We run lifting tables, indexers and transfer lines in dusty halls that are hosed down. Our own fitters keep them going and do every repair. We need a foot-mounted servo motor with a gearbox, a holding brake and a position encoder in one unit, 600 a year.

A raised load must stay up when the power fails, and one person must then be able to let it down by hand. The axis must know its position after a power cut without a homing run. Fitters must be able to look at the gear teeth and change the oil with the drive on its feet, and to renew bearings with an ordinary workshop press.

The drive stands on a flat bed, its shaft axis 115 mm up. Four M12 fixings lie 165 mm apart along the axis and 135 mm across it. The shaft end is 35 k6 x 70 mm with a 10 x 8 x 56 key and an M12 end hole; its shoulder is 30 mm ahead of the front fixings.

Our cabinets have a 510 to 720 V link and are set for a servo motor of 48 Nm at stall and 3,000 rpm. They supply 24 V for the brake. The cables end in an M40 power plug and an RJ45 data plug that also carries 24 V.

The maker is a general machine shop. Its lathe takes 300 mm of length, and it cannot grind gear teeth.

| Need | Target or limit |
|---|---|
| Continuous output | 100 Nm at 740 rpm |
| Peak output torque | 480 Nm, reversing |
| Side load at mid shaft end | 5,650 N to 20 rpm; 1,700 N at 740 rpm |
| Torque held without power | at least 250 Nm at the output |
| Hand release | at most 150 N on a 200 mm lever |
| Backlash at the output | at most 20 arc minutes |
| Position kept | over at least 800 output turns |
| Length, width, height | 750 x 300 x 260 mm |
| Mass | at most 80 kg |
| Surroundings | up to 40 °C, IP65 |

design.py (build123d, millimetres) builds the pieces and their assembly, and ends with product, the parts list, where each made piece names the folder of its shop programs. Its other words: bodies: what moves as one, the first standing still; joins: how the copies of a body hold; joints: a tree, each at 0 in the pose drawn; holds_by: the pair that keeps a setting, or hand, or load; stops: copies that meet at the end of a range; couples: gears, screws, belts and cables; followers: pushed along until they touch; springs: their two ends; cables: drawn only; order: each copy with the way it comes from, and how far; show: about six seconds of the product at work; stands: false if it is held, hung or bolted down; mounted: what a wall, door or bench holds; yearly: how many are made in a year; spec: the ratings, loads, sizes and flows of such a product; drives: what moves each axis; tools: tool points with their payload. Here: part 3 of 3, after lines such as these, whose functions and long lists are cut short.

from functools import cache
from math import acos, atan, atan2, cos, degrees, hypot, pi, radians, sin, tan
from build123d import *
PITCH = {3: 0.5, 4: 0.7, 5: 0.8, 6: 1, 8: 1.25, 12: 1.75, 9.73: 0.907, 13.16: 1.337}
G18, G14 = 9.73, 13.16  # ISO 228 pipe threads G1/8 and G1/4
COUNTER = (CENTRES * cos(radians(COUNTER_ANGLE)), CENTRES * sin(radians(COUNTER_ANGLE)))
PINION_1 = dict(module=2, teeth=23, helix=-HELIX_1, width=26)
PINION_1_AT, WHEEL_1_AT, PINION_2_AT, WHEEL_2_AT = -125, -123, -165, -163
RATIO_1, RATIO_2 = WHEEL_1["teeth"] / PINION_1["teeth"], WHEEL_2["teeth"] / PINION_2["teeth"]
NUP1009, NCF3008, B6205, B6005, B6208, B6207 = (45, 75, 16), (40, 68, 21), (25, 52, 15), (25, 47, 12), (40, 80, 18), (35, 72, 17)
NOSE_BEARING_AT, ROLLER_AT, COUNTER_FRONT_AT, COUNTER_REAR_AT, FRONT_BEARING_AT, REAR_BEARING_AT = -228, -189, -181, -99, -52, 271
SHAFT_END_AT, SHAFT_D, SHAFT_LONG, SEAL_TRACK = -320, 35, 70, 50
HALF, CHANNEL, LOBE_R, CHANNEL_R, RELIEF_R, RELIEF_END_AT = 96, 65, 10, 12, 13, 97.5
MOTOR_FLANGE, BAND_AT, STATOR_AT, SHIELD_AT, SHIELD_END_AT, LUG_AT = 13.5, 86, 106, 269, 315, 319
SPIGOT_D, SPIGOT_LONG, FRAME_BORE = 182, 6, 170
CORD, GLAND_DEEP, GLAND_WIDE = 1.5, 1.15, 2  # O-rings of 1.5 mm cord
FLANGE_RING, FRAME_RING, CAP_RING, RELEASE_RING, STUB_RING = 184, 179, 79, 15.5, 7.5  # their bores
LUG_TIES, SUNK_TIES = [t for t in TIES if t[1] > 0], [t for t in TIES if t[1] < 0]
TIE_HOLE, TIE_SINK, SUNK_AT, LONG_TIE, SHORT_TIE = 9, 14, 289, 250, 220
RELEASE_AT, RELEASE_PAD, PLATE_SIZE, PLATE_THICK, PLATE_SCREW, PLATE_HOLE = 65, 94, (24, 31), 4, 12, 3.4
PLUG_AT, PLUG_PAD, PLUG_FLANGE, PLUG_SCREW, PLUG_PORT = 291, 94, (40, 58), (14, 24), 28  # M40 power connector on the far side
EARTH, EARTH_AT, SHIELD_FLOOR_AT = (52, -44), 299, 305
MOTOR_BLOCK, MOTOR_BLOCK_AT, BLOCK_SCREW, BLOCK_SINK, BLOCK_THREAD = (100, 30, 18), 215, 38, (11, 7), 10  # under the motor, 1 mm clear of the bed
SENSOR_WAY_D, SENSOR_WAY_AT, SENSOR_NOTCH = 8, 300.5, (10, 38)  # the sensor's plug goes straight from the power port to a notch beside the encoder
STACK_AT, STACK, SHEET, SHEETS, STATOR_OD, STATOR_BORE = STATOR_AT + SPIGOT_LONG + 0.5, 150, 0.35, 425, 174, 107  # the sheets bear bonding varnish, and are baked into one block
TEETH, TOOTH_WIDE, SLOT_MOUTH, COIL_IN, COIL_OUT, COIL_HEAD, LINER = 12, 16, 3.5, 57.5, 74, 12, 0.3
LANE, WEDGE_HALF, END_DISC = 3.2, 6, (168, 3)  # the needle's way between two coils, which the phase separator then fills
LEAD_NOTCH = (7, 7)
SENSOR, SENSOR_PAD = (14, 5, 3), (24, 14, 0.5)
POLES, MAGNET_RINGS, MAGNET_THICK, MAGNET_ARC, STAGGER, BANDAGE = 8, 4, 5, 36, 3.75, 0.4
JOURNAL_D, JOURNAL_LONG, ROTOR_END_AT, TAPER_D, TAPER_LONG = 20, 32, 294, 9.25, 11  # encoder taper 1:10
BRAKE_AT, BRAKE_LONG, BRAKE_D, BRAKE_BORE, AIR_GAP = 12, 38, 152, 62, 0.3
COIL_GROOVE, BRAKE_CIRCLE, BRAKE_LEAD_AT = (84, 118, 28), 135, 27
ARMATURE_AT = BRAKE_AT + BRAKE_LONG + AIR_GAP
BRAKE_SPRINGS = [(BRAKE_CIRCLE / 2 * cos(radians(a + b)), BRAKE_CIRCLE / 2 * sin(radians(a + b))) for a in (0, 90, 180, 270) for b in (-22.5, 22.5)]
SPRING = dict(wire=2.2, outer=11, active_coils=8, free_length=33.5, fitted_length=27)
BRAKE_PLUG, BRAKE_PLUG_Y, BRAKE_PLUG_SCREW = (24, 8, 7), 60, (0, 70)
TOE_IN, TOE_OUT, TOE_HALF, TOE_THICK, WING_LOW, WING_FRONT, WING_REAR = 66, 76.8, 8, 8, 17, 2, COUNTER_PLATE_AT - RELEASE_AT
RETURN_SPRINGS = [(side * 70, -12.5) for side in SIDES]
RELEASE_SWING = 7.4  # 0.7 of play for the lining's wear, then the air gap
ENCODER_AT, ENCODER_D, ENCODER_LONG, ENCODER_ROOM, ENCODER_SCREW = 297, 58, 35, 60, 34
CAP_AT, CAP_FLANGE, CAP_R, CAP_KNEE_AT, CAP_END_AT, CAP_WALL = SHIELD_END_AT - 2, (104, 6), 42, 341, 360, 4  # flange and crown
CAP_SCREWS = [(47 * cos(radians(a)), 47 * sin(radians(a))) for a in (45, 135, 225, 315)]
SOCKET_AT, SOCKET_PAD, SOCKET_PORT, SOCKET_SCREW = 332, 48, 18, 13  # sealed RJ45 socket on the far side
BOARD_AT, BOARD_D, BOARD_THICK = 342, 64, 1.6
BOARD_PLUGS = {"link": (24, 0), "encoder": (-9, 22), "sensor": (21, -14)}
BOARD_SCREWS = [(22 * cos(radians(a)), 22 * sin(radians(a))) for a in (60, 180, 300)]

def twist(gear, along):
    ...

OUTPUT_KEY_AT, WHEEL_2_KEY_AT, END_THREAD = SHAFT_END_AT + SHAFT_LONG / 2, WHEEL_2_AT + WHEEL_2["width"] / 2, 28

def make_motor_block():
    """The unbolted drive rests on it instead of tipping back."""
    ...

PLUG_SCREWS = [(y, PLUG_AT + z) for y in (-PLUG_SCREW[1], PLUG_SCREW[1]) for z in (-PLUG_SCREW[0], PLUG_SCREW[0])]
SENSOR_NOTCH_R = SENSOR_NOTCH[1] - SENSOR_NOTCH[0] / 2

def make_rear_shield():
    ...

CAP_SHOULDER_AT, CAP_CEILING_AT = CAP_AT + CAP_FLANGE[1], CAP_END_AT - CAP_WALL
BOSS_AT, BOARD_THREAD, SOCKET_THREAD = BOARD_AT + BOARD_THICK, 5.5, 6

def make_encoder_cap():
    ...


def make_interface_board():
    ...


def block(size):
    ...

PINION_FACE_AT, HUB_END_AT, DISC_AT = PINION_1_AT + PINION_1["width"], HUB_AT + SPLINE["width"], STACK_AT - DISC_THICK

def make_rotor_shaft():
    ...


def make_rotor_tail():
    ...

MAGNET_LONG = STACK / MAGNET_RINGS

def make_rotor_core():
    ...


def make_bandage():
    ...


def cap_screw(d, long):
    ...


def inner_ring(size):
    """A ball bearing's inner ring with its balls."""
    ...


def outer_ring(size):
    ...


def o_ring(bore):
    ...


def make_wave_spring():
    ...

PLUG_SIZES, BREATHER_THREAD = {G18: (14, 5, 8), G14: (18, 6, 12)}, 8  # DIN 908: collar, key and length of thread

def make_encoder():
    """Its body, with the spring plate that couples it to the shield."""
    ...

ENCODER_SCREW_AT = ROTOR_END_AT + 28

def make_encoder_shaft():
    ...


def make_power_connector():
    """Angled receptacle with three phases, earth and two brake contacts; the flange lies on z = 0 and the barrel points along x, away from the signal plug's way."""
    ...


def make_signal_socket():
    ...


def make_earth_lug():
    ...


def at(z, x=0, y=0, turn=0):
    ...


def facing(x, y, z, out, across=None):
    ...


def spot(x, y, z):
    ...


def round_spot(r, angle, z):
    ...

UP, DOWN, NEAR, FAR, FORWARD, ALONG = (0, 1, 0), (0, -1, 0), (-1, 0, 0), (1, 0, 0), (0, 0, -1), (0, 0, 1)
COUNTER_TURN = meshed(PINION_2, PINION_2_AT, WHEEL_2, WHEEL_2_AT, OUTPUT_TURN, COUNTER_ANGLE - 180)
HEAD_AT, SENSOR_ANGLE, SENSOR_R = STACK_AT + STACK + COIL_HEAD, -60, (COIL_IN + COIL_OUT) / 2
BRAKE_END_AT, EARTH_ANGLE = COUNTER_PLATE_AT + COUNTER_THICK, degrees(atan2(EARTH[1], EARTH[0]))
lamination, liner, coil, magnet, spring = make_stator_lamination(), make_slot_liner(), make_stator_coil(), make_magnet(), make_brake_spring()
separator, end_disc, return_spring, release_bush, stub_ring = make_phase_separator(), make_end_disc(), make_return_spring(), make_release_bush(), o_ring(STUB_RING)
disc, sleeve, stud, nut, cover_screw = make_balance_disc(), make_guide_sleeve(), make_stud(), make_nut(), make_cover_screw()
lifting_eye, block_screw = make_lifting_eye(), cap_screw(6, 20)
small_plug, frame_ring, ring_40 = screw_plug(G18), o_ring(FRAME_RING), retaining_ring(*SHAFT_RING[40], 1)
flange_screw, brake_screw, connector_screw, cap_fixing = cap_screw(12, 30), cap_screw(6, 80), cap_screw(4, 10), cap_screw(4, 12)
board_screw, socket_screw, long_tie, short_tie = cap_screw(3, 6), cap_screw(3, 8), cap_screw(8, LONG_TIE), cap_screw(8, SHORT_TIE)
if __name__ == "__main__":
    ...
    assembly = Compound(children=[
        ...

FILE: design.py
        facing(0, -HALF, MOTOR_BLOCK_AT, DOWN, FAR) * make_motor_block(),  # Motor block-1
        *[facing(x, BLOCK_SINK[1] - HALF - MOTOR_BLOCK[2], MOTOR_BLOCK_AT, DOWN) * block_screw for x in (-BLOCK_SCREW, BLOCK_SCREW)],  # Block screw
        *[at(z + SPIGOT_LONG / 2) * frame_ring for z in (BAND_AT, STATOR_AT, SHIELD_AT - SPIGOT_LONG)],  # Frame O-ring
        *[at(STACK_AT + k * (STACK - SHEET) / (SHEETS - 1)) * lamination for k in range(SHEETS)],  # Stator lamination
        *[at(z) * end_disc for z in (STACK_AT - END_DISC[1], STACK_AT + STACK)],  # End disc
        *[at(STACK_AT - END_DISC[1], turn=360 / TEETH * (k + 0.5)) * liner for k in range(TEETH)],  # Slot liner
        *[at(STACK_AT - COIL_HEAD, turn=360 / TEETH * (k + 0.5)) * separator for k in range(TEETH)],  # Phase separator
        *[at(STACK_AT, turn=360 / TEETH * k) * coil for k in range(TEETH)],  # Stator coil
        at(HEAD_AT, turn=SENSOR_ANGLE) * Pos(X=SENSOR_R) * block(SENSOR_PAD),  # Sensor pad-1
        at(HEAD_AT + SENSOR_PAD[2], turn=SENSOR_ANGLE) * Pos(X=SENSOR_R) * block(SENSOR),  # Temperature sensor-1
        at(0) * make_rotor_shaft(),  # Rotor shaft-1
        at(0) * make_rotor_tail(),  # Rotor tail-1
        at(STACK_AT) * make_rotor_core(),  # Rotor core-1
        *[at(z) * disc for z in (DISC_AT, STACK_AT + STACK)],  # Balance disc
        *[at(STACK_AT + ring * MAGNET_LONG, turn=360 / POLES * k + STAGGER * ring) * magnet for ring in range(MAGNET_RINGS) for k in range(POLES)],  # Magnet
        at(STACK_AT) * make_bandage(),  # Bandage-1
        at(REAR_BEARING_AT) * inner_ring(B6207),  # Rear bearing inner-1
        at(REAR_BEARING_AT) * outer_ring(B6207),  # Rear bearing outer-1
        at(REAR_BEARING_AT + B6207[2]) * make_wave_spring(),  # Wave spring-1
        at(0) * make_rear_shield(),  # Rear shield-1
        *[at(LUG_AT, x, y) * long_tie for x, y in LUG_TIES],  # Long tie screw
        *[at(SUNK_AT, x, y) * short_tie for x, y in SUNK_TIES],  # Short tie screw
        facing(*EARTH, EARTH_AT, FORWARD, (*EARTH, 0)) * make_earth_lug(),  # Earth lug-1
        facing(*EARTH, EARTH_AT - 1, FORWARD) * cap_screw(5, 8),  # Earth screw-1
        facing(PLUG_PAD, 0, PLUG_AT, FAR, FORWARD) * make_power_connector(),  # Power connector-1
        *[facing(PLUG_PAD + 4, y, z, FAR) * connector_screw for y, z in PLUG_SCREWS],  # Connector screw
        at(ENCODER_AT) * make_encoder(),  # Encoder-1
        at(ROTOR_END_AT) * make_encoder_shaft(),  # Encoder shaft-1
        at(ENCODER_SCREW_AT) * cap_screw(5, 50),  # Encoder screw-1
        *[at(CAP_AT + 1, 0, y) * board_screw for y in (-ENCODER_SCREW, ENCODER_SCREW)],  # Small screw
        at(0) * make_encoder_cap(),  # Encoder cap-1
        at(CAP_AT + GLAND_DEEP / 2) * o_ring(CAP_RING),  # Cap O-ring-1
        *[at(CAP_SHOULDER_AT, x, y) * cap_fixing for x, y in CAP_SCREWS],  # Cap screw
        facing(0, 0, BOSS_AT, FORWARD, FAR) * make_interface_board(),  # Interface board-1
        *[facing(x, y, BOARD_AT, FORWARD) * board_screw for x, y in BOARD_SCREWS],  # Small screw
        facing(SOCKET_PAD, 0, SOCKET_AT, FAR, ALONG) * make_signal_socket(),  # Signal socket-1
        *[facing(SOCKET_PAD + 3, y, SOCKET_AT, FAR) * socket_screw for y in (-SOCKET_SCREW, SOCKET_SCREW)],  # Socket screw
    ])


def copies(name, count, first=1):
    return [f"{name}-{k}" for k in range(first, first + count)]


def made(name, material, finish, **more):
    return {name: {"folder": name.lower().replace(" ", "_").replace("-", "_"), "material": material, "finish": finish, **more}}


def bought(name, what, finish, material, grams=None, **more):
    return {name: {"bought": what, "finish": finish, "material": material, **({"grams": grams} if grams else {}), **more}}


def bearing(name, what, grams):
    return {**bought(f"{name} inner", what, "steel", "bearing steel 100Cr6", grams // 2), **bought(f"{name} outer", what, "steel", "bearing steel 100Cr6", grams // 2)}

def male(d, long):
    return [{"male": True, "d": d, "pitch": PITCH[d], "from": [0, 0, 0], "to": [0, 0, -long]}]


def put(names, way=None, travel=None, **more):
    return {"put": [names] if isinstance(names, str) else names, **({"from": way, "travel": travel} if way else {}), **more}


def release_steps(k, way, inward):
    plate, shaft = f"oval plate {k}", f"release shaft {k}"
    return [{"group": plate, "steps": [put(f"Oval plate-{k}"), put(f"Release bush-{k}", inward, 15), put(f"Release O-ring-{k}", inward, 10)]}, put(f"@{plate}", way, 15),
            put(copies("Plate screw", 2, 2 * k - 1), way, 15),
            {"group": shaft, "steps": [put(f"Release shaft-{k}"), put(f"Stub O-ring-{k}", way, 20)]}, put(f"@{shaft}", way, 30), put(f"Yoke pin-{k}", FROM_REAR, 40)]


def radial(angle):
    return [0, cos(radians(angle)), sin(radians(angle))]


def cable(d, finish, points):
    """A lead on the frame through points, which leaves each one along its neighbours."""
    way = lambda k: [b - a for a, b in zip(points[max(k - 1, 0)], points[min(k + 1, len(points) - 1)])]
    return {"d": d, "finish": finish, "through": [["frame", p, [v / hypot(*way(k)) for v in way(k)]] for k, p in enumerate(points)]}


def sweep_round(r, start, end, z, rise=0, step=20):
    count = max(round(abs(end - start) / step), 1)
    return [round_spot(r, start + (end - start) * k / count, z + rise * k / count) for k in range(count + 1)]


def service_loop(out, back, start, turn, end, z, rise=0):
    """Slack that lies along the radius out from the angle start to turn, bends round, and comes along the radius back to end."""
    middle, half, way = (out + back) / 2, (out - back) / 2, 1 if turn > start else -1
    bend = [round_spot(middle + half * cos(a), turn + way * degrees(abs(half) * sin(a) / middle), z + rise * a / pi) for a in (pi / 4, pi / 2, 3 * pi / 4)]
    return [*sweep_round(out, start, turn, z), *bend, *sweep_round(back, turn, end, z + rise)]


# Every third coil is in parallel; each phase has its colour, its first coil's angle, its ring's radius over the heads, and its lead's angle and station. All wiring
PHASES = [("red plastic", -30, 63, 60, PLUG_AT + 0.5), ("white plastic", 0, 59, 90, PLUG_AT - 5), ("blue plastic", 30, 67, 30, PLUG_AT + 6)]
CORES = [(f"{colour} plastic", k - 2.5) for k, colour in enumerate(("red", "black", "green", "yellow", "blue", "white"))]  # supply, return and two pairs
COIL_END, STAR_R, CONTACTS, NOTCH_R = 9, 71.5, PLUG_PAD + 9.5, STATOR_OD / 2 - LEAD_NOTCH[1] / 2 - 0.5
LOOP_OUT, LOOP_IN = 81.5, 57


def coil_link(r, start, end):
    """A link over the rear heads, from a coil's end at one angle to another's."""
    over = sweep_round(r, start + 20, end - 20, HEAD_AT + 4.5) if end - start > 40 else [round_spot(r, (start + end) / 2, HEAD_AT + 2.5)]
    return [round_spot(r, start, HEAD_AT), *over, round_spot(r, end, HEAD_AT)]


def phase_lead(r, angle, z):
    start = angle - COIL_END
    return [round_spot(r, start, HEAD_AT), round_spot(r + 7, start + 10, HEAD_AT + 9), round_spot(LOOP_OUT - 3, start + 25, z - 1.5),
            *service_loop(LOOP_OUT, LOOP_IN, start + 42, 145, 45, z), spot(56, 22, z), spot(68, 7, z), spot(82, 1, z), spot(CONTACTS, 0, z)]


def earth_lead():
    z = PLUG_AT - 1
    return [round_spot(69, EARTH_ANGLE - 10, EARTH_AT - 1), round_spot(77, EARTH_ANGLE - 26, EARTH_AT - 2), *service_loop(LOOP_OUT, LOOP_IN, -85, -125, -50, EARTH_AT - 2, z - EARTH_AT + 2),
            spot(55, -25, z), spot(68, -12, z), spot(82, -7, z), spot(CONTACTS, -6, z)]


def coil_lead(side):
    """From the brake's coil out through its body, and over the counter plate to the plug."""
    top, z, end = BRAKE_D / 2, BRAKE_END_AT + BRAKE_PLUG[2] / 2, BRAKE_PLUG[0] / 2
    return [spot(side, COIL_GROOVE[1] / 2 - 0.2, BRAKE_LEAD_AT), spot(side, top - 6, BRAKE_LEAD_AT), spot(side, top + 3, BRAKE_LEAD_AT + 2), spot(side, top + 5.5, BRAKE_LEAD_AT + 11),
            spot(side + 2, top + 5, RELEASE_AT), spot(side + 10, top + 3.5, z - 3), spot(side + 20, top - 3, z), spot(side + 22, BRAKE_PLUG_Y + 3, z), spot(end, BRAKE_PLUG_Y - side, z)]


def brake_lead(side):
    """From the plug along the notch in the stack, where it is laid with the winding, and round to the connector."""
    z, r, low = BRAKE_END_AT + BRAKE_PLUG[2] / 2, NOTCH_R - 3 + side, PLUG_AT - 7
    return [spot(-BRAKE_PLUG[0] / 2, BRAKE_PLUG_Y - side, z), round_spot(61 - side, 115, z + 3), *service_loop(62 - side, 78 + side, 132, 175, 115, z + 10), spot(side - 12, NOTCH_R - 3, z + 13),
            *[spot(side, NOTCH_R, at) for at in (STATOR_AT, STACK_AT, STACK_AT + STACK / 2, STACK_AT + STACK, SHIELD_AT - 2)],
            *sweep_round(r, 80, -40, HEAD_AT + 4), round_spot(r, -45, HEAD_AT + 10), round_spot(r, -40, HEAD_AT + 16), round_spot(r - 3, -20, low + 2), spot(79 + side, -11, low), spot(87, -5 - side, low), spot(CONTACTS, -5 - side, low)]


def sensor_lead(side):
    """From the winding through the rear shield's hub, and once round the encoder to the board."""
    (x, y), r = BOARD_PLUGS["sensor"], SENSOR_NOTCH_R + 1.5
    return [round_spot(SENSOR_R + SENSOR[0] / 2, SENSOR_ANGLE + side, HEAD_AT + 2), round_spot(76, SENSOR_ANGLE + 3 + side, HEAD_AT + 8), round_spot(73 + side, -35, PLUG_AT - 3), round_spot(70 + side, -10, SENSOR_WAY_AT - 1),
            *[spot(at, side, SENSOR_WAY_AT) for at in (60, 50, r + 5)], *[spot(r, side, z) for z in (SENSOR_WAY_AT + 5, CAP_AT + 1)],
            *sweep_round(r - 1 + side, -20, -350, CAP_AT + 7, 10, 30), spot(x + 7, y + 3 + side, BOARD_AT - 7), spot(x, y + side, BOARD_AT)]


def encoder_lead(way):
    """It lies in a coil between encoder and board."""
    (x, y), back = BOARD_PLUGS["encoder"], ENCODER_AT + ENCODER_LONG
    return [round_spot(14 - way, 780, back), *sweep_round(14 - way, 740, 180, back + 1.2, 3.3, 40), spot(x - 2 + way, y - 7, back + 5.5), spot(x + way, y, BOARD_AT)]


def leads():
    link_x, link_y = BOARD_PLUGS["link"]
    return [
        *[cable(4, colour, phase_lead(r, angle, z)) for colour, _, r, angle, z in PHASES],
        *[cable(3.2, colour, coil_link(r, first + 90 * k - COIL_END, first + 90 * (k + 1) - COIL_END)) for colour, first, r, _, _ in PHASES for k in range(3)],
        *[cable(2.2, "black plastic", coil_link(STAR_R, SENSOR_ANGLE + 30 * k + COIL_END, SENSOR_ANGLE + 30 * (k + 1) + COIL_END)) for k in range(TEETH - 1)],
        cable(4, "green plastic", earth_lead()),
        *[cable(1.8, colour, lead(side)) for colour, side in (("red plastic", 1.2), ("black plastic", -1.2)) for lead in (coil_lead, brake_lead)],
        *[cable(1.2, "white plastic", sensor_lead(side)) for side in (-0.7, 0.7)],
        *[cable(0.8, colour, encoder_lead(way)) for colour, way in CORES],
        *[cable(0.8, colour, [spot(SOCKET_PAD - 10, link_y - way, SOCKET_AT + 3), spot(link_x + 6, link_y - way, SOCKET_AT + 3.5), spot(link_x, link_y - way, BOARD_AT)]) for colour, way in CORES],
    ]


PAINT, GEAR_STEEL, CAST_ALUMINIUM = "#47484a paint", "case-hardening steel 16MnCr5", "aluminium A356"
FROM_FRONT, FROM_REAR, FROM_ABOVE, FROM_BELOW, FROM_NEAR, FROM_FAR = [-1, 0, 0], [1, 0, 0], [0, 0, 1], [0, 0, -1], [0, -1, 0], [0, 1, 0]
LAMINATIONS, MAGNETS = copies("Stator lamination", SHEETS), copies("Magnet", POLES * MAGNET_RINGS)
COUNTER_AXIS, MAIN_AXIS = spot(*COUNTER, PINION_2_AT), spot(0, 0, WHEEL_2_AT)
BRAKE_SPRING_SEAT = ARMATURE_AT - SPRING["fitted_length"]

product = {
    "name": "Inline helical servo geared motor",
    "yearly": 600,
    "pieces": {
        **made("Gear housing", "cast iron", PAINT),
        **made("Top cover", "mild steel S235", PAINT),
        **made("Cover gasket", "rubber NBR", "black rubber"),
        **made("Adapter gasket", "rubber NBR", "black rubber"),
        **made("Adapter shield", "cast iron", PAINT),
        **made("Output shaft", "alloy steel 42CrMo4", "steel"),
        **made("Output wheel", GEAR_STEEL, "steel"),
        **made("First wheel", GEAR_STEEL, "steel"),
        **made("Countershaft", GEAR_STEEL, "steel"),
        **made("Plug-in pinion", GEAR_STEEL, "steel"),
        **made("Spacer sleeve", "steel C45", "steel"),
        **made("Wheel spacer", "steel C45", "steel"),
        **made("Front section", CAST_ALUMINIUM, PAINT),
        **made("Band", CAST_ALUMINIUM, PAINT),
        **made("Stator housing", "aluminium 6063-T6", PAINT),
        **made("Motor block", "aluminium 6063-T6", PAINT),
        **made("Rear shield", CAST_ALUMINIUM, PAINT),
        **made("Encoder cap", CAST_ALUMINIUM, PAINT),
        **made("Interface board", "FR4", "green plastic"),
        **made("Stator lamination", "electrical steel M270-35A", "steel"),
        **made("End disc", "card", "#e6dcb8 plastic"),
        **made("Rotor shaft", "alloy steel 42CrMo4", "steel"),
        **made("Rotor tail", "steel C45", "steel"),
        **made("Rotor core", "steel C45", "steel"),
        **made("Balance disc", "stainless steel 303", "steel"),
        **made("Brake body", "mild steel S235", "zinc steel"),
        **made("Brake spring", "spring steel", "steel"),
        **made("Return spring", "spring steel", "steel"),
        **made("Armature", "steel C45", "steel"),
        **made("Counter plate", "steel C45", "steel"),
        **made("Guide sleeve", "free-cutting steel 11SMnPb30", "steel"),
        **made("Brake hub", "steel C45", "steel"),
        **made("Release yoke", "structural steel S355", "zinc steel"),
        **made("Release shaft", "alloy steel 42CrMo4", "#6a6b6d paint"),
        **made("Oval plate", "mild steel S235", PAINT),
        **bearing("Nose bearing", "cylindrical roller bearing NUP1009, 45 x 75 x 16", 280),
        **bearing("Roller bearing", "full-complement cylindrical roller bearing NCF3008, 40 x 68 x 21", 310),
        **bearing("Front bearing", "deep groove ball bearing 6208-2Z C3, 40 x 80 x 18, polyurea grease for 150 C", 370),
        **bearing("Rear bearing", "deep groove ball bearing 6207-2Z C3, 35 x 72 x 17, polyurea grease for 150 C", 290),
        **bearing("Pinion bearing", "deep groove ball bearing 6205 C3, 25 x 52 x 15", 130),
        **bearing("Wheel bearing", "deep groove ball bearing 6005 C3, 25 x 47 x 12", 80),
        # The box holds 0.8 litre of synthetic CLP 220 oil, which runs at about 100 C under rated load in air at 40 C
        **bought("Output seal", "radial shaft seal DIN 3760 A 50 x 75 x 8 FKM", "#27465a rubber", "rubber FKM", 26),
        **bought("Rotor seal", "radial shaft seal DIN 3760 A 38 x 62 x 8 FKM", "brown rubber", "rubber FKM", 22),
        **bought("Bore cap", "rubber-coated end cap 52 x 6.5 NBR", PAINT, "rubber NBR", 18),
        **bought("Anvil cap", "rubber-coated end cap 30 x 6 NBR", "black rubber", "rubber NBR", 7),
        **bought("Nose shim", "shim ring DIN 988 60 x 75 x 0.5", "steel", "steel DC01"),
        **bought("Counter shim", "shim ring DIN 988 42 x 52 x 0.5", "steel", "steel DC01"),
        **bought("Shaft ring 40", "retaining ring (circlip) DIN 471 40 x 1.75", "blackened steel", "spring steel", flexible=True),
        **bought("Shaft ring 50", "retaining ring (circlip) DIN 471 50 x 2", "blackened steel", "spring steel", flexible=True),
        **bought("Bore ring 52", "retaining ring (circlip) DIN 472 52 x 2", "blackened steel", "spring steel", flexible=True),
        **bought("Bore ring 75", "retaining ring (circlip) DIN 472 75 x 2.5", "blackened steel", "spring steel", flexible=True),
        **bought("Bore ring 80", "retaining ring (circlip) DIN 472 80 x 2.5", "blackened steel", "spring steel", flexible=True),
        **bought("Output key", "parallel key DIN 6885 A 10 x 8 x 56", "steel", "steel C45"),
        **bought("Output wheel key", "parallel key DIN 6885 A 12 x 8 x 28", "steel", "steel C45"),
        **bought("First wheel key", "parallel key DIN 6885 A 8 x 7 x 25", "steel", "steel C45"),
        **bought("Hub key", "parallel key DIN 6885 A 8 x 7 x 20", "steel", "steel C45"),
        **bought("Release bush", "wrapped plain bearing bush ISO 3547 10 x 12 x 10, steel with PTFE lining", "tin", "steel DC01"),
        **bought("Yoke pin", "slotted spring pin ISO 8752 4 x 14", "blackened steel", "spring steel"),
        **bought("Breather", "pressure breather valve G1/4", "brass", "brass C360", threads=male(G14, BREATHER_THREAD)),
        **bought("Lifting eye", "lifting eye bolt DIN 580 M8", PAINT, "mild steel S235", threads=male(8, 13)),
        **bought("Large plug", "screw plug DIN 908 G1/4 with captive seal", PAINT, "free-cutting steel 11SMnPb30", threads=male(G14, PLUG_SIZES[G14][2])),
        **bought("Small plug", "screw plug DIN 908 G1/8 with captive seal", PAINT, "free-cutting steel 11SMnPb30", threads=male(G18, PLUG_SIZES[G18][2])),
        **bought("Wave spring", "wave spring washer 63 x 71, free height 4.5, 300 N at 3", "steel", "spring steel", 6),
        **bought("Slot liner", "aramid insulating paper 0.3 mm, class F", "#e6dcb8 plastic", "card", flexible=True),
        **bought("Phase separator", "slot wedge with phase separator, glass-polyester profile, class F", "#b9a55c plastic", "phenolic laminate"),
        **bought("Stator coil", "motor stator winding, enamelled copper wire 1.25 mm grade 2, 56 turns, class F, 8 A", "copper", "copper", 240),
        **bought("Sensor pad", "aramid insulating paper 0.5 mm, class F", "#e6dcb8 plastic", "card", flexible=True),
        **bought("Temperature sensor", "temperature sensor Pt1000, head and leads double-sleeved: reinforced insulation to EN 61800-5-1, tested at 4 kV", "white plastic", "ceramic"),
        **bought("Magnet", "motor rotor magnet, NdFeB N42SH arc 36 degrees x 5 x 37", "nickel", "NdFeB", 44),
        **bought("Bandage", "glass fibre banding tape 0.4 mm", "#b9a55c plastic", "fabric", 36),
        **bought("Brake coil", "potted brake coil 24 V 1.4 A with varistor", "copper", "copper", 800),
        **bought("Brake plug", "keyed two-pole plug and socket, latching, 5 A, 150 C", "white plastic", "PPS-GF40", 3),
        **bought("Friction disc", "brake friction disc 122 x 10, splined, 80 Nm", "#6b5a48 plastic", "bakelite", 170),
        **bought("Encoder", "absolute encoder 20 bit x 4096 turns, 5 V 0.6 W, taper shaft, with stator coupling", "aluminium", "aluminium 6061-T6", 205),
        **bought("Encoder shaft", "absolute encoder 20 bit x 4096 turns, 5 V 0.6 W, taper shaft, with stator coupling", "steel", "stainless steel 303", 45),
        **bought("Power connector", "angled power connector M40, 3 + PE 630 V 55 A and 2 brake contacts, with gasket", "nickel", "zinc", 380),
        **bought("Signal socket", "sealed RJ45 flange socket IP67 with 24 V contacts and gasket", "nickel", "zinc", 30),
        **bought("Earth lug", "ring terminal M5 for 6 mm2 earth wire", "tin", "copper"),
        "Flange O-ring": {"bought": f"ORING {FLANGE_RING}x{CORD}", "material": "rubber FKM"},
        "Frame O-ring": {"bought": f"ORING {FRAME_RING}x{CORD}", "material": "rubber FKM"},
        "Cap O-ring": {"bought": f"ORING {CAP_RING}x{CORD}", "material": "rubber FKM"},
        "Release O-ring": {"bought": f"ORING {RELEASE_RING}x{CORD}", "material": "rubber FKM"},
        "Stub O-ring": {"bought": f"ORING {STUB_RING}x{CORD}", "material": "rubber FKM"},
        # Every screw, stud and nut is set with thread locker, which also seals the threads and heads; it is not listed
        "Cover screw": {"bought": "ISO4017 M6x16", "finish": PAINT},
        "Stud": {"bought": "ROD M8x32", "finish": PAINT},
        "Nut": {"bought": "ISO4032 M8", "finish": PAINT},
        "Flange screw": {"bought": "ISO4762 M12x30", "finish": "#6a6b6d paint"},
        "Block screw": {"bought": "ISO4762 M6x20", "finish": PAINT},
        **bought("Long tie screw", "socket head tie screw M8 x 250, grade 8.8", "zinc steel", "bolt steel 23MnB4", threads=[{**male(8, LONG_TIE)[0], "from": [0, 0, 40 - LONG_TIE]}]),
        **bought("Short tie screw", "socket head tie screw M8 x 220, grade 8.8", "zinc steel", "bolt steel 23MnB4", threads=[{**male(8, SHORT_TIE)[0], "from": [0, 0, 40 - SHORT_TIE]}]),
        "Brake screw": {"bought": "ISO4762 M6x80"},
        "Brake plug screw": {"bought": "ISO4762 M3x8"},
        "Plate screw": {"bought": "ISO7380 M3x8", "finish": PAINT},
        "Connector screw": {"bought": "ISO4762 M4x10"},
        "Cap screw": {"bought": "ISO4762 M4x12"},
        "Earth screw": {"bought": "ISO4762 M5x8"},
        "Encoder screw": {"bought": "ISO4762 M5x50"},
        "Small screw": {"bought": "ISO4762 M3x6"},
        "Socket screw": {"bought": "ISO4762 M3x8"},
    },
    "bodies": {
        "frame": ["Gear housing-1"],
        "output": ["Output shaft-1", "Output key-1", "Output wheel key-1", "Output wheel-1", "Nose bearing inner-1", "Roller bearing inner-1", "Spacer sleeve-1", "Wheel spacer-1", "Shaft ring 40-1"],
        "countershaft": ["Countershaft-1", "First wheel key-1", "First wheel-1", "Pinion bearing inner-1", "Wheel bearing inner-1"],
        "rotor": ["Rotor shaft-1", "Rotor tail-1", "Plug-in pinion-1", "Shaft ring 40-2", "Front bearing inner-1", "Rear bearing inner-1", "Brake hub-1", "Hub key-1", "Shaft ring 50-1", "Friction disc-1",
                  "Rotor core-1", *copies("Balance disc", 2), *MAGNETS, "Bandage-1", "Encoder shaft-1", "Encoder screw-1"],
        "release": ["Release yoke-1", *copies("Release shaft", 2), *copies("Yoke pin", 2), *copies("Stub O-ring", 2)],
        "armature": ["Armature-1"],
    },
    "joins": [
        *[[name, "Output shaft-1", "press"] for name in ("Output key-1", "Output wheel key-1", "Output wheel-1", "Nose bearing inner-1", "Roller bearing inner-1")],
        *[[name, "Countershaft-1", "press"] for name in ("First wheel key-1", "First wheel-1", "Pinion bearing inner-1", "Wheel bearing inner-1")],
        *[[name, "Gear housing-1", "press"] for name in ("Output seal-1", "Bore cap-1", "Anvil cap-1")],
        *[[name, "Rotor shaft-1", "press"] for name in ("Plug-in pinion-1", "Front bearing inner-1", "Brake hub-1", "Hub key-1", "Rotor core-1", "Balance disc-1", "Rotor tail-1")],
        *[[name, "Rotor tail-1", "press"] for name in ("Rotor core-1", "Balance disc-2", "Rear bearing inner-1")],
        ["Rotor seal-1", "Adapter shield-1", "press"],
        *[[name, "Rotor core-1", "glue"] for name in MAGNETS],
        # Resin bonds the bandage to every magnet, and under vacuum the whole winding to the stack; varnish bonds sheet to sheet. One of each ring or stack is named
        *[["Bandage-1", name, "glue"] for name in MAGNETS[::POLES]],
        *[[name, "Stator housing-1", "press"] for name in LAMINATIONS],
        *[[f"Stator coil-{k}", f"Slot liner-{k}", "glue"] for k in range(1, TEETH + 1)],
        *[[f"Slot liner-{k}", LAMINATIONS[0], "glue"] for k in range(1, TEETH + 1)],
        *[[f"Phase separator-{k}", f"Stator coil-{k}", "glue"] for k in range(1, TEETH + 1)],
        ["End disc-1", LAMINATIONS[0], "glue"],
        ["End disc-2", LAMINATIONS[-1], "glue"],
        ["Sensor pad-1", "Stator coil-11", "glue"],
        ["Temperature sensor-1", "Sensor pad-1", "glue"],
        ["Brake coil-1", "Brake body-1", "glue"],
        *[[f"Release bush-{k}", f"Oval plate-{k}", "press"] for k in (1, 2)],
        *[[f"Yoke pin-{k}", name, "press"] for k in (1, 2) for name in (f"Release shaft-{k}", "Release yoke-1")],
    ],
    "joints": [
        {"name": "output", "type": "hinge", "on": "frame", "moves": "output", "at": MAIN_AXIS, "axis": [1, 0, 0]},
        {"name": "countershaft", "type": "hinge", "on": "frame", "moves": "countershaft", "at": COUNTER_AXIS, "axis": [1, 0, 0]},
        {"name": "rotor", "type": "hinge", "on": "frame", "moves": "rotor", "at": spot(0, 0, FRONT_BEARING_AT), "axis": [1, 0, 0]},
        # With its friction the release takes 25 Nm, or 125 N on the 200 mm stirrup lever that is put on the stubs for service.
        {"name": "release", "type": "hinge", "on": "frame", "moves": "release", "at": spot(0, 0, RELEASE_AT), "axis": [0, 1, 0], "range": [0, RELEASE_SWING], "holds_by": "hand"},
        {"name": "armature", "type": "slide", "on": "frame", "moves": "armature", "at": spot(0, 0, ARMATURE_AT), "axis": [1, 0, 0], "range": [-AIR_GAP, 0]},
    ],
    "couples": [
        {"follows": "countershaft", "drive": "output", "ratio": -RATIO_2, "between": ["Countershaft-1", "Output wheel-1"]},
        {"follows": "rotor", "drive": "countershaft", "ratio": -RATIO_1, "between": ["Plug-in pinion-1", "First wheel-1"]},
    ],
    "followers": [{"joint": "armature", "between": ["Armature-1", "Release yoke-1"], "toward": 1}],
    "stops": [{"joint": "armature", "at": -AIR_GAP, "between": ["Armature-1", "Brake body-1"]}, {"joint": "armature", "at": 0, "between": ["Armature-1", "Friction disc-1"]},
              {"joint": "release", "at": 0, "between": ["Release yoke-1", "Counter plate-1"]}],
    "springs": [
        *[{"copy": f"Brake spring-{k}", "from": ["frame", spot(x, y, BRAKE_SPRING_SEAT)], "to": ["armature", spot(x, y, ARMATURE_AT)]} for k, (x, y) in enumerate(BRAKE_SPRINGS, 1)],
        *[{"copy": f"Return spring-{k}", "from": ["frame", spot(x, y, BRAKE_AT + BRAKE_LONG)], "to": ["release", spot(x, y, RELEASE_AT - WING_FRONT)]} for k, (x, y) in enumerate(RETURN_SPRINGS, 1)],
    ],
    "drives": [{"joint": "output", "by": ["Stator coil-1", "Magnet-1"], "rated": 100, "peak": 480, "speed": 4440, "brake": True}],
    # The payload is the side load on the middle of the shaft end up to 20 rpm (35,000 hours). It falls with the cube root of the speed, to 1700 N at 740 rpm (18,000 hours at rated torque).
    "tools": [{"on": "Output shaft-1", "at": spot(0, 0, OUTPUT_KEY_AT), "payload_kg": 575}],
    # Supplies, all from the cabinet, which holds their fuses:
    # - Motor: inverter on a 510 to 720 V link, 18 A rated, 31 A at stall, 80 A for seconds; three 6 mm2 leads and earth from the power connector, 4 mm2 phase rings and a 2.5 mm2 star ring.
    # - Brake: 24 V 1.4 A from the inverter's brake output, over the connector's two small contacts, two 0.75 mm2 leads and the plug on the counter plate.
    # - Interface board: 24 V 0.1 A and the data link through the signal socket and six leads; it makes 5 V 0.3 A for itself and the encoder.
    # - Encoder: 5 V, clock and data over six leads from the board. Pt1000: two leads to the board's analogue input; its double sleeve and its pad part it from the winding.
    # - Stop: the cabinet's button ramps the inverter down, drops the brake's supply and then takes the torque off.
    # Each lead that crosses a joint of the frame has 100 to 200 mm of slack, which lies in a loop once the joint is shut.
    # The leads are sleeved where they pass metal and laced to the winding heads; sleeves and lacing are not drawn
    "cables": leads(),
    "order": [
        {"group": "stator", "steps": [
            put("Stator housing-1"),
            *[put(name, FROM_REAR, SHIELD_AT - STACK_AT + 5 - k * SHEET) for k, name in enumerate(LAMINATIONS)],
            put("End disc-1", FROM_FRONT, 15), put("End disc-2", FROM_REAR, 15),
            put(copies("Slot liner", TEETH), in_place="wound"),
            put(copies("Stator coil", TEETH), in_place="wound"),
            put(copies("Phase separator", TEETH), FROM_REAR, 180),
            put("Sensor pad-1", FROM_REAR, 20), put("Temperature sensor-1", FROM_REAR, 20)]},
        {"group": "rotor", "steps": [
            put("Rotor shaft-1"),
            put("Rotor tail-1", FROM_REAR, 60), put("Balance disc-1", FROM_REAR, 195), put("Rotor core-1", FROM_REAR, 190), put("Balance disc-2", FROM_REAR, 45),
            *[put(name, radial(360 / POLES * k + STAGGER * (k // POLES) + MAGNET_ARC / 2), 30) for k, name in enumerate(MAGNETS)],
            put("Bandage-1", in_place="wound"),
            put("Hub key-1", FROM_FAR, 30), put("Brake hub-1", FROM_FRONT, 185), put("Shaft ring 50-1", FROM_FRONT, 160),
            put(["Rear bearing inner-1", "Rear bearing outer-1"], FROM_REAR, 30)]},
        {"group": "rear shield", "steps": [
            put("Rear shield-1"), put("Frame O-ring-3", FROM_FRONT, 15), put("Wave spring-1", FROM_FRONT, 40), put("Earth lug-1", FROM_FRONT, 45), put("Earth screw-1", FROM_FRONT, 55)]},
        {"group": "cap", "steps": [
            put("Encoder cap-1"), put("Interface board-1", FROM_FRONT, 45), put(copies("Small screw", 3, 3), FROM_FRONT, 50),
            put("Signal socket-1", FROM_FAR, 20), put(copies("Socket screw", 2), FROM_FAR, 25), put("Cap O-ring-1", FROM_FRONT, 10)]},
        {"group": "motor", "steps": [
            put("Adapter shield-1"),
            put(["Front bearing inner-1", "Front bearing outer-1"], FROM_REAR, 60), put("Bore ring 80-1", FROM_REAR, 40),
            {"group": "front section", "steps": [put("Front section-1"), put("Flange O-ring-1", FROM_FRONT, 10)]},
            put("@front section", FROM_REAR, 20), put(copies("Flange screw", 4), FROM_REAR, 115),
            put("Brake body-1", FROM_REAR, 90), put("Brake coil-1", FROM_REAR, 80), put(copies("Brake spring", 8), FROM_REAR, 80),
            put("Armature-1", FROM_REAR, 50), put(copies("Guide sleeve", 4), FROM_REAR, 50), put(copies("Return spring", 2), FROM_REAR, 50), put("Friction disc-1", FROM_REAR, 40),
            put("Release yoke-1", FROM_REAR, 40), *release_steps(1, FROM_NEAR, FROM_FAR), *release_steps(2, FROM_FAR, FROM_NEAR),
            # The brake stays loose until the hub has found the disc's teeth and centred it; its screws are then driven past the rotor.
            put("Counter plate-1", FROM_REAR, 30), put("@rotor", FROM_REAR, 200), put(copies("Brake screw", 4), FROM_REAR, 100),
            put("Brake plug-1", FROM_REAR, 20), put("Brake plug screw-1", FROM_REAR, 25),
            put("Shaft ring 40-2", FROM_FRONT, 50), put("Rotor seal-1", FROM_FRONT, 45), put("Plug-in pinion-1", FROM_FRONT, 40),
            put("Frame O-ring-1", FROM_REAR, 215), put("Band-1", FROM_REAR, 220), put("Frame O-ring-2", FROM_REAR, 195),
            # The brake's plug is latched with the stator 60 mm short of home. With the shield 45 mm short, the leads are drawn out through its port and hub.
            put("@stator", FROM_REAR, 205), put("@rear shield", FROM_REAR, 45), put([*copies("Long tie screw", 2), *copies("Short tie screw", 2)], FROM_REAR, 255),
            # The crimped contacts are clipped into the connector outside, and the slack is fed back. The board is plugged with the cap held beside the encoder.
            put("Power connector-1", FROM_FAR, 20), put(copies("Connector screw", 4), FROM_FAR, 70),
            put(["Encoder-1", "Encoder shaft-1"], FROM_REAR, 40), put("Encoder screw-1", FROM_REAR, 65), put(copies("Small screw", 2), FROM_REAR, 30),
            put("@cap", FROM_REAR, 30), put(copies("Cap screw", 4), FROM_REAR, 60)]},
        {"group": "countershaft", "steps": [
            put("Countershaft-1"), put("First wheel key-1", radial(COUNTER_TURN), 25), put(["Pinion bearing inner-1", "Pinion bearing outer-1"], FROM_FRONT, 20)]},
        {"group": "output shaft", "steps": [
            put("Output shaft-1"), put(["Nose bearing inner-1", "Nose bearing outer-1"], FROM_REAR, 100), put("Spacer sleeve-1", FROM_REAR, 80),
            put(["Roller bearing inner-1", "Roller bearing outer-1"], FROM_REAR, 60), put("Wheel spacer-1", FROM_REAR, 45), put("Output wheel key-1", FROM_ABOVE, 20)]},
        put("Gear housing-1"),
        put(["Wheel bearing inner-1", "Wheel bearing outer-1"], FROM_FRONT, 165),
        put("First wheel-1", path=[[-1, 0, 0], [0, -COUNTER[0], -COUNTER[1]], [-34.5, 0, 0], [0, 0, 135]]),
        # A tube through the anvil port backs the rear inner ring and the wheel, so no ball takes the press's force; the output wheel is backed through the pinion's port.
        put("@countershaft", FROM_FRONT, 165), put("Anvil cap-1", FROM_REAR, 25),
        put("Counter shim-1", FROM_FRONT, 60), put("Bore ring 52-1", FROM_FRONT, 60), put("Bore cap-1", FROM_FRONT, 55),
        put("Output wheel-1", path=[[0, 6, 6], [-1.5, 0, 0], [0, -6, 130]]),
        put("@output shaft", FROM_FRONT, 115),
        put("Shaft ring 40-1", FROM_REAR, 105),
        put("Nose shim-1", FROM_FRONT, 105), put("Bore ring 75-1", FROM_FRONT, 105), put("Output seal-1", FROM_FRONT, 95), put("Output key-1", FROM_ABOVE, 20),
        put("Adapter gasket-1", FROM_REAR, 35),
        put("@motor", path=[[26, 0, 0], [70, 0, 0]], lead=360 / twist(PINION_1, 1), at=MAIN_AXIS),
        *[put(f"Stud-{k + 1}", path=[[24, 0, 0], [100 * v for v in radial(90 * ((k + 1) // 2))]]) for k in range(8)],
        *[put(f"Nut-{k + 1}", path=[[13, 0, 0], [100 * v for v in radial(90 * ((k + 1) // 2))]]) for k in range(8)],
        put("Cover gasket-1", FROM_ABOVE, 20), put("Top cover-1", FROM_ABOVE, 20), put(copies("Cover screw", 8), FROM_ABOVE, 25),
        put(["Small plug-1", "Small plug-3"], FROM_NEAR, 35), put(["Large plug-1", "Small plug-2", "Breather-1", *copies("Lifting eye", 2)], FROM_ABOVE, 35),
        put("Motor block-1", FROM_BELOW, 20), put(copies("Block screw", 2), FROM_BELOW, 30),
    ],
    "show": [{"move": {"output": 360}, "seconds": 1.5}, {"move": {"output": 90}, "seconds": 1.5}, {"move": {"output": 720}, "seconds": 2},
             {"move": {"release": RELEASE_SWING}, "seconds": 0.5}, {"move": {"release": 0}, "seconds": 0.5}],
    "stands": False,
    "mounted": ["Gear housing-1"],
    "spec": {
        "grams": 72000,
        "size": [CAP_END_AT - SHAFT_END_AT, None, None],
        "ip": 65,
        "mates": [["Output shaft-1", "M12"]],
        "loads": [{"joint": "output", "newton_metres": 480}, {"on": "Output shaft-1", "newtons": 5650, "way": [0, 0, -1], "at": spot(0, 0, OUTPUT_KEY_AT)}],
    },
}
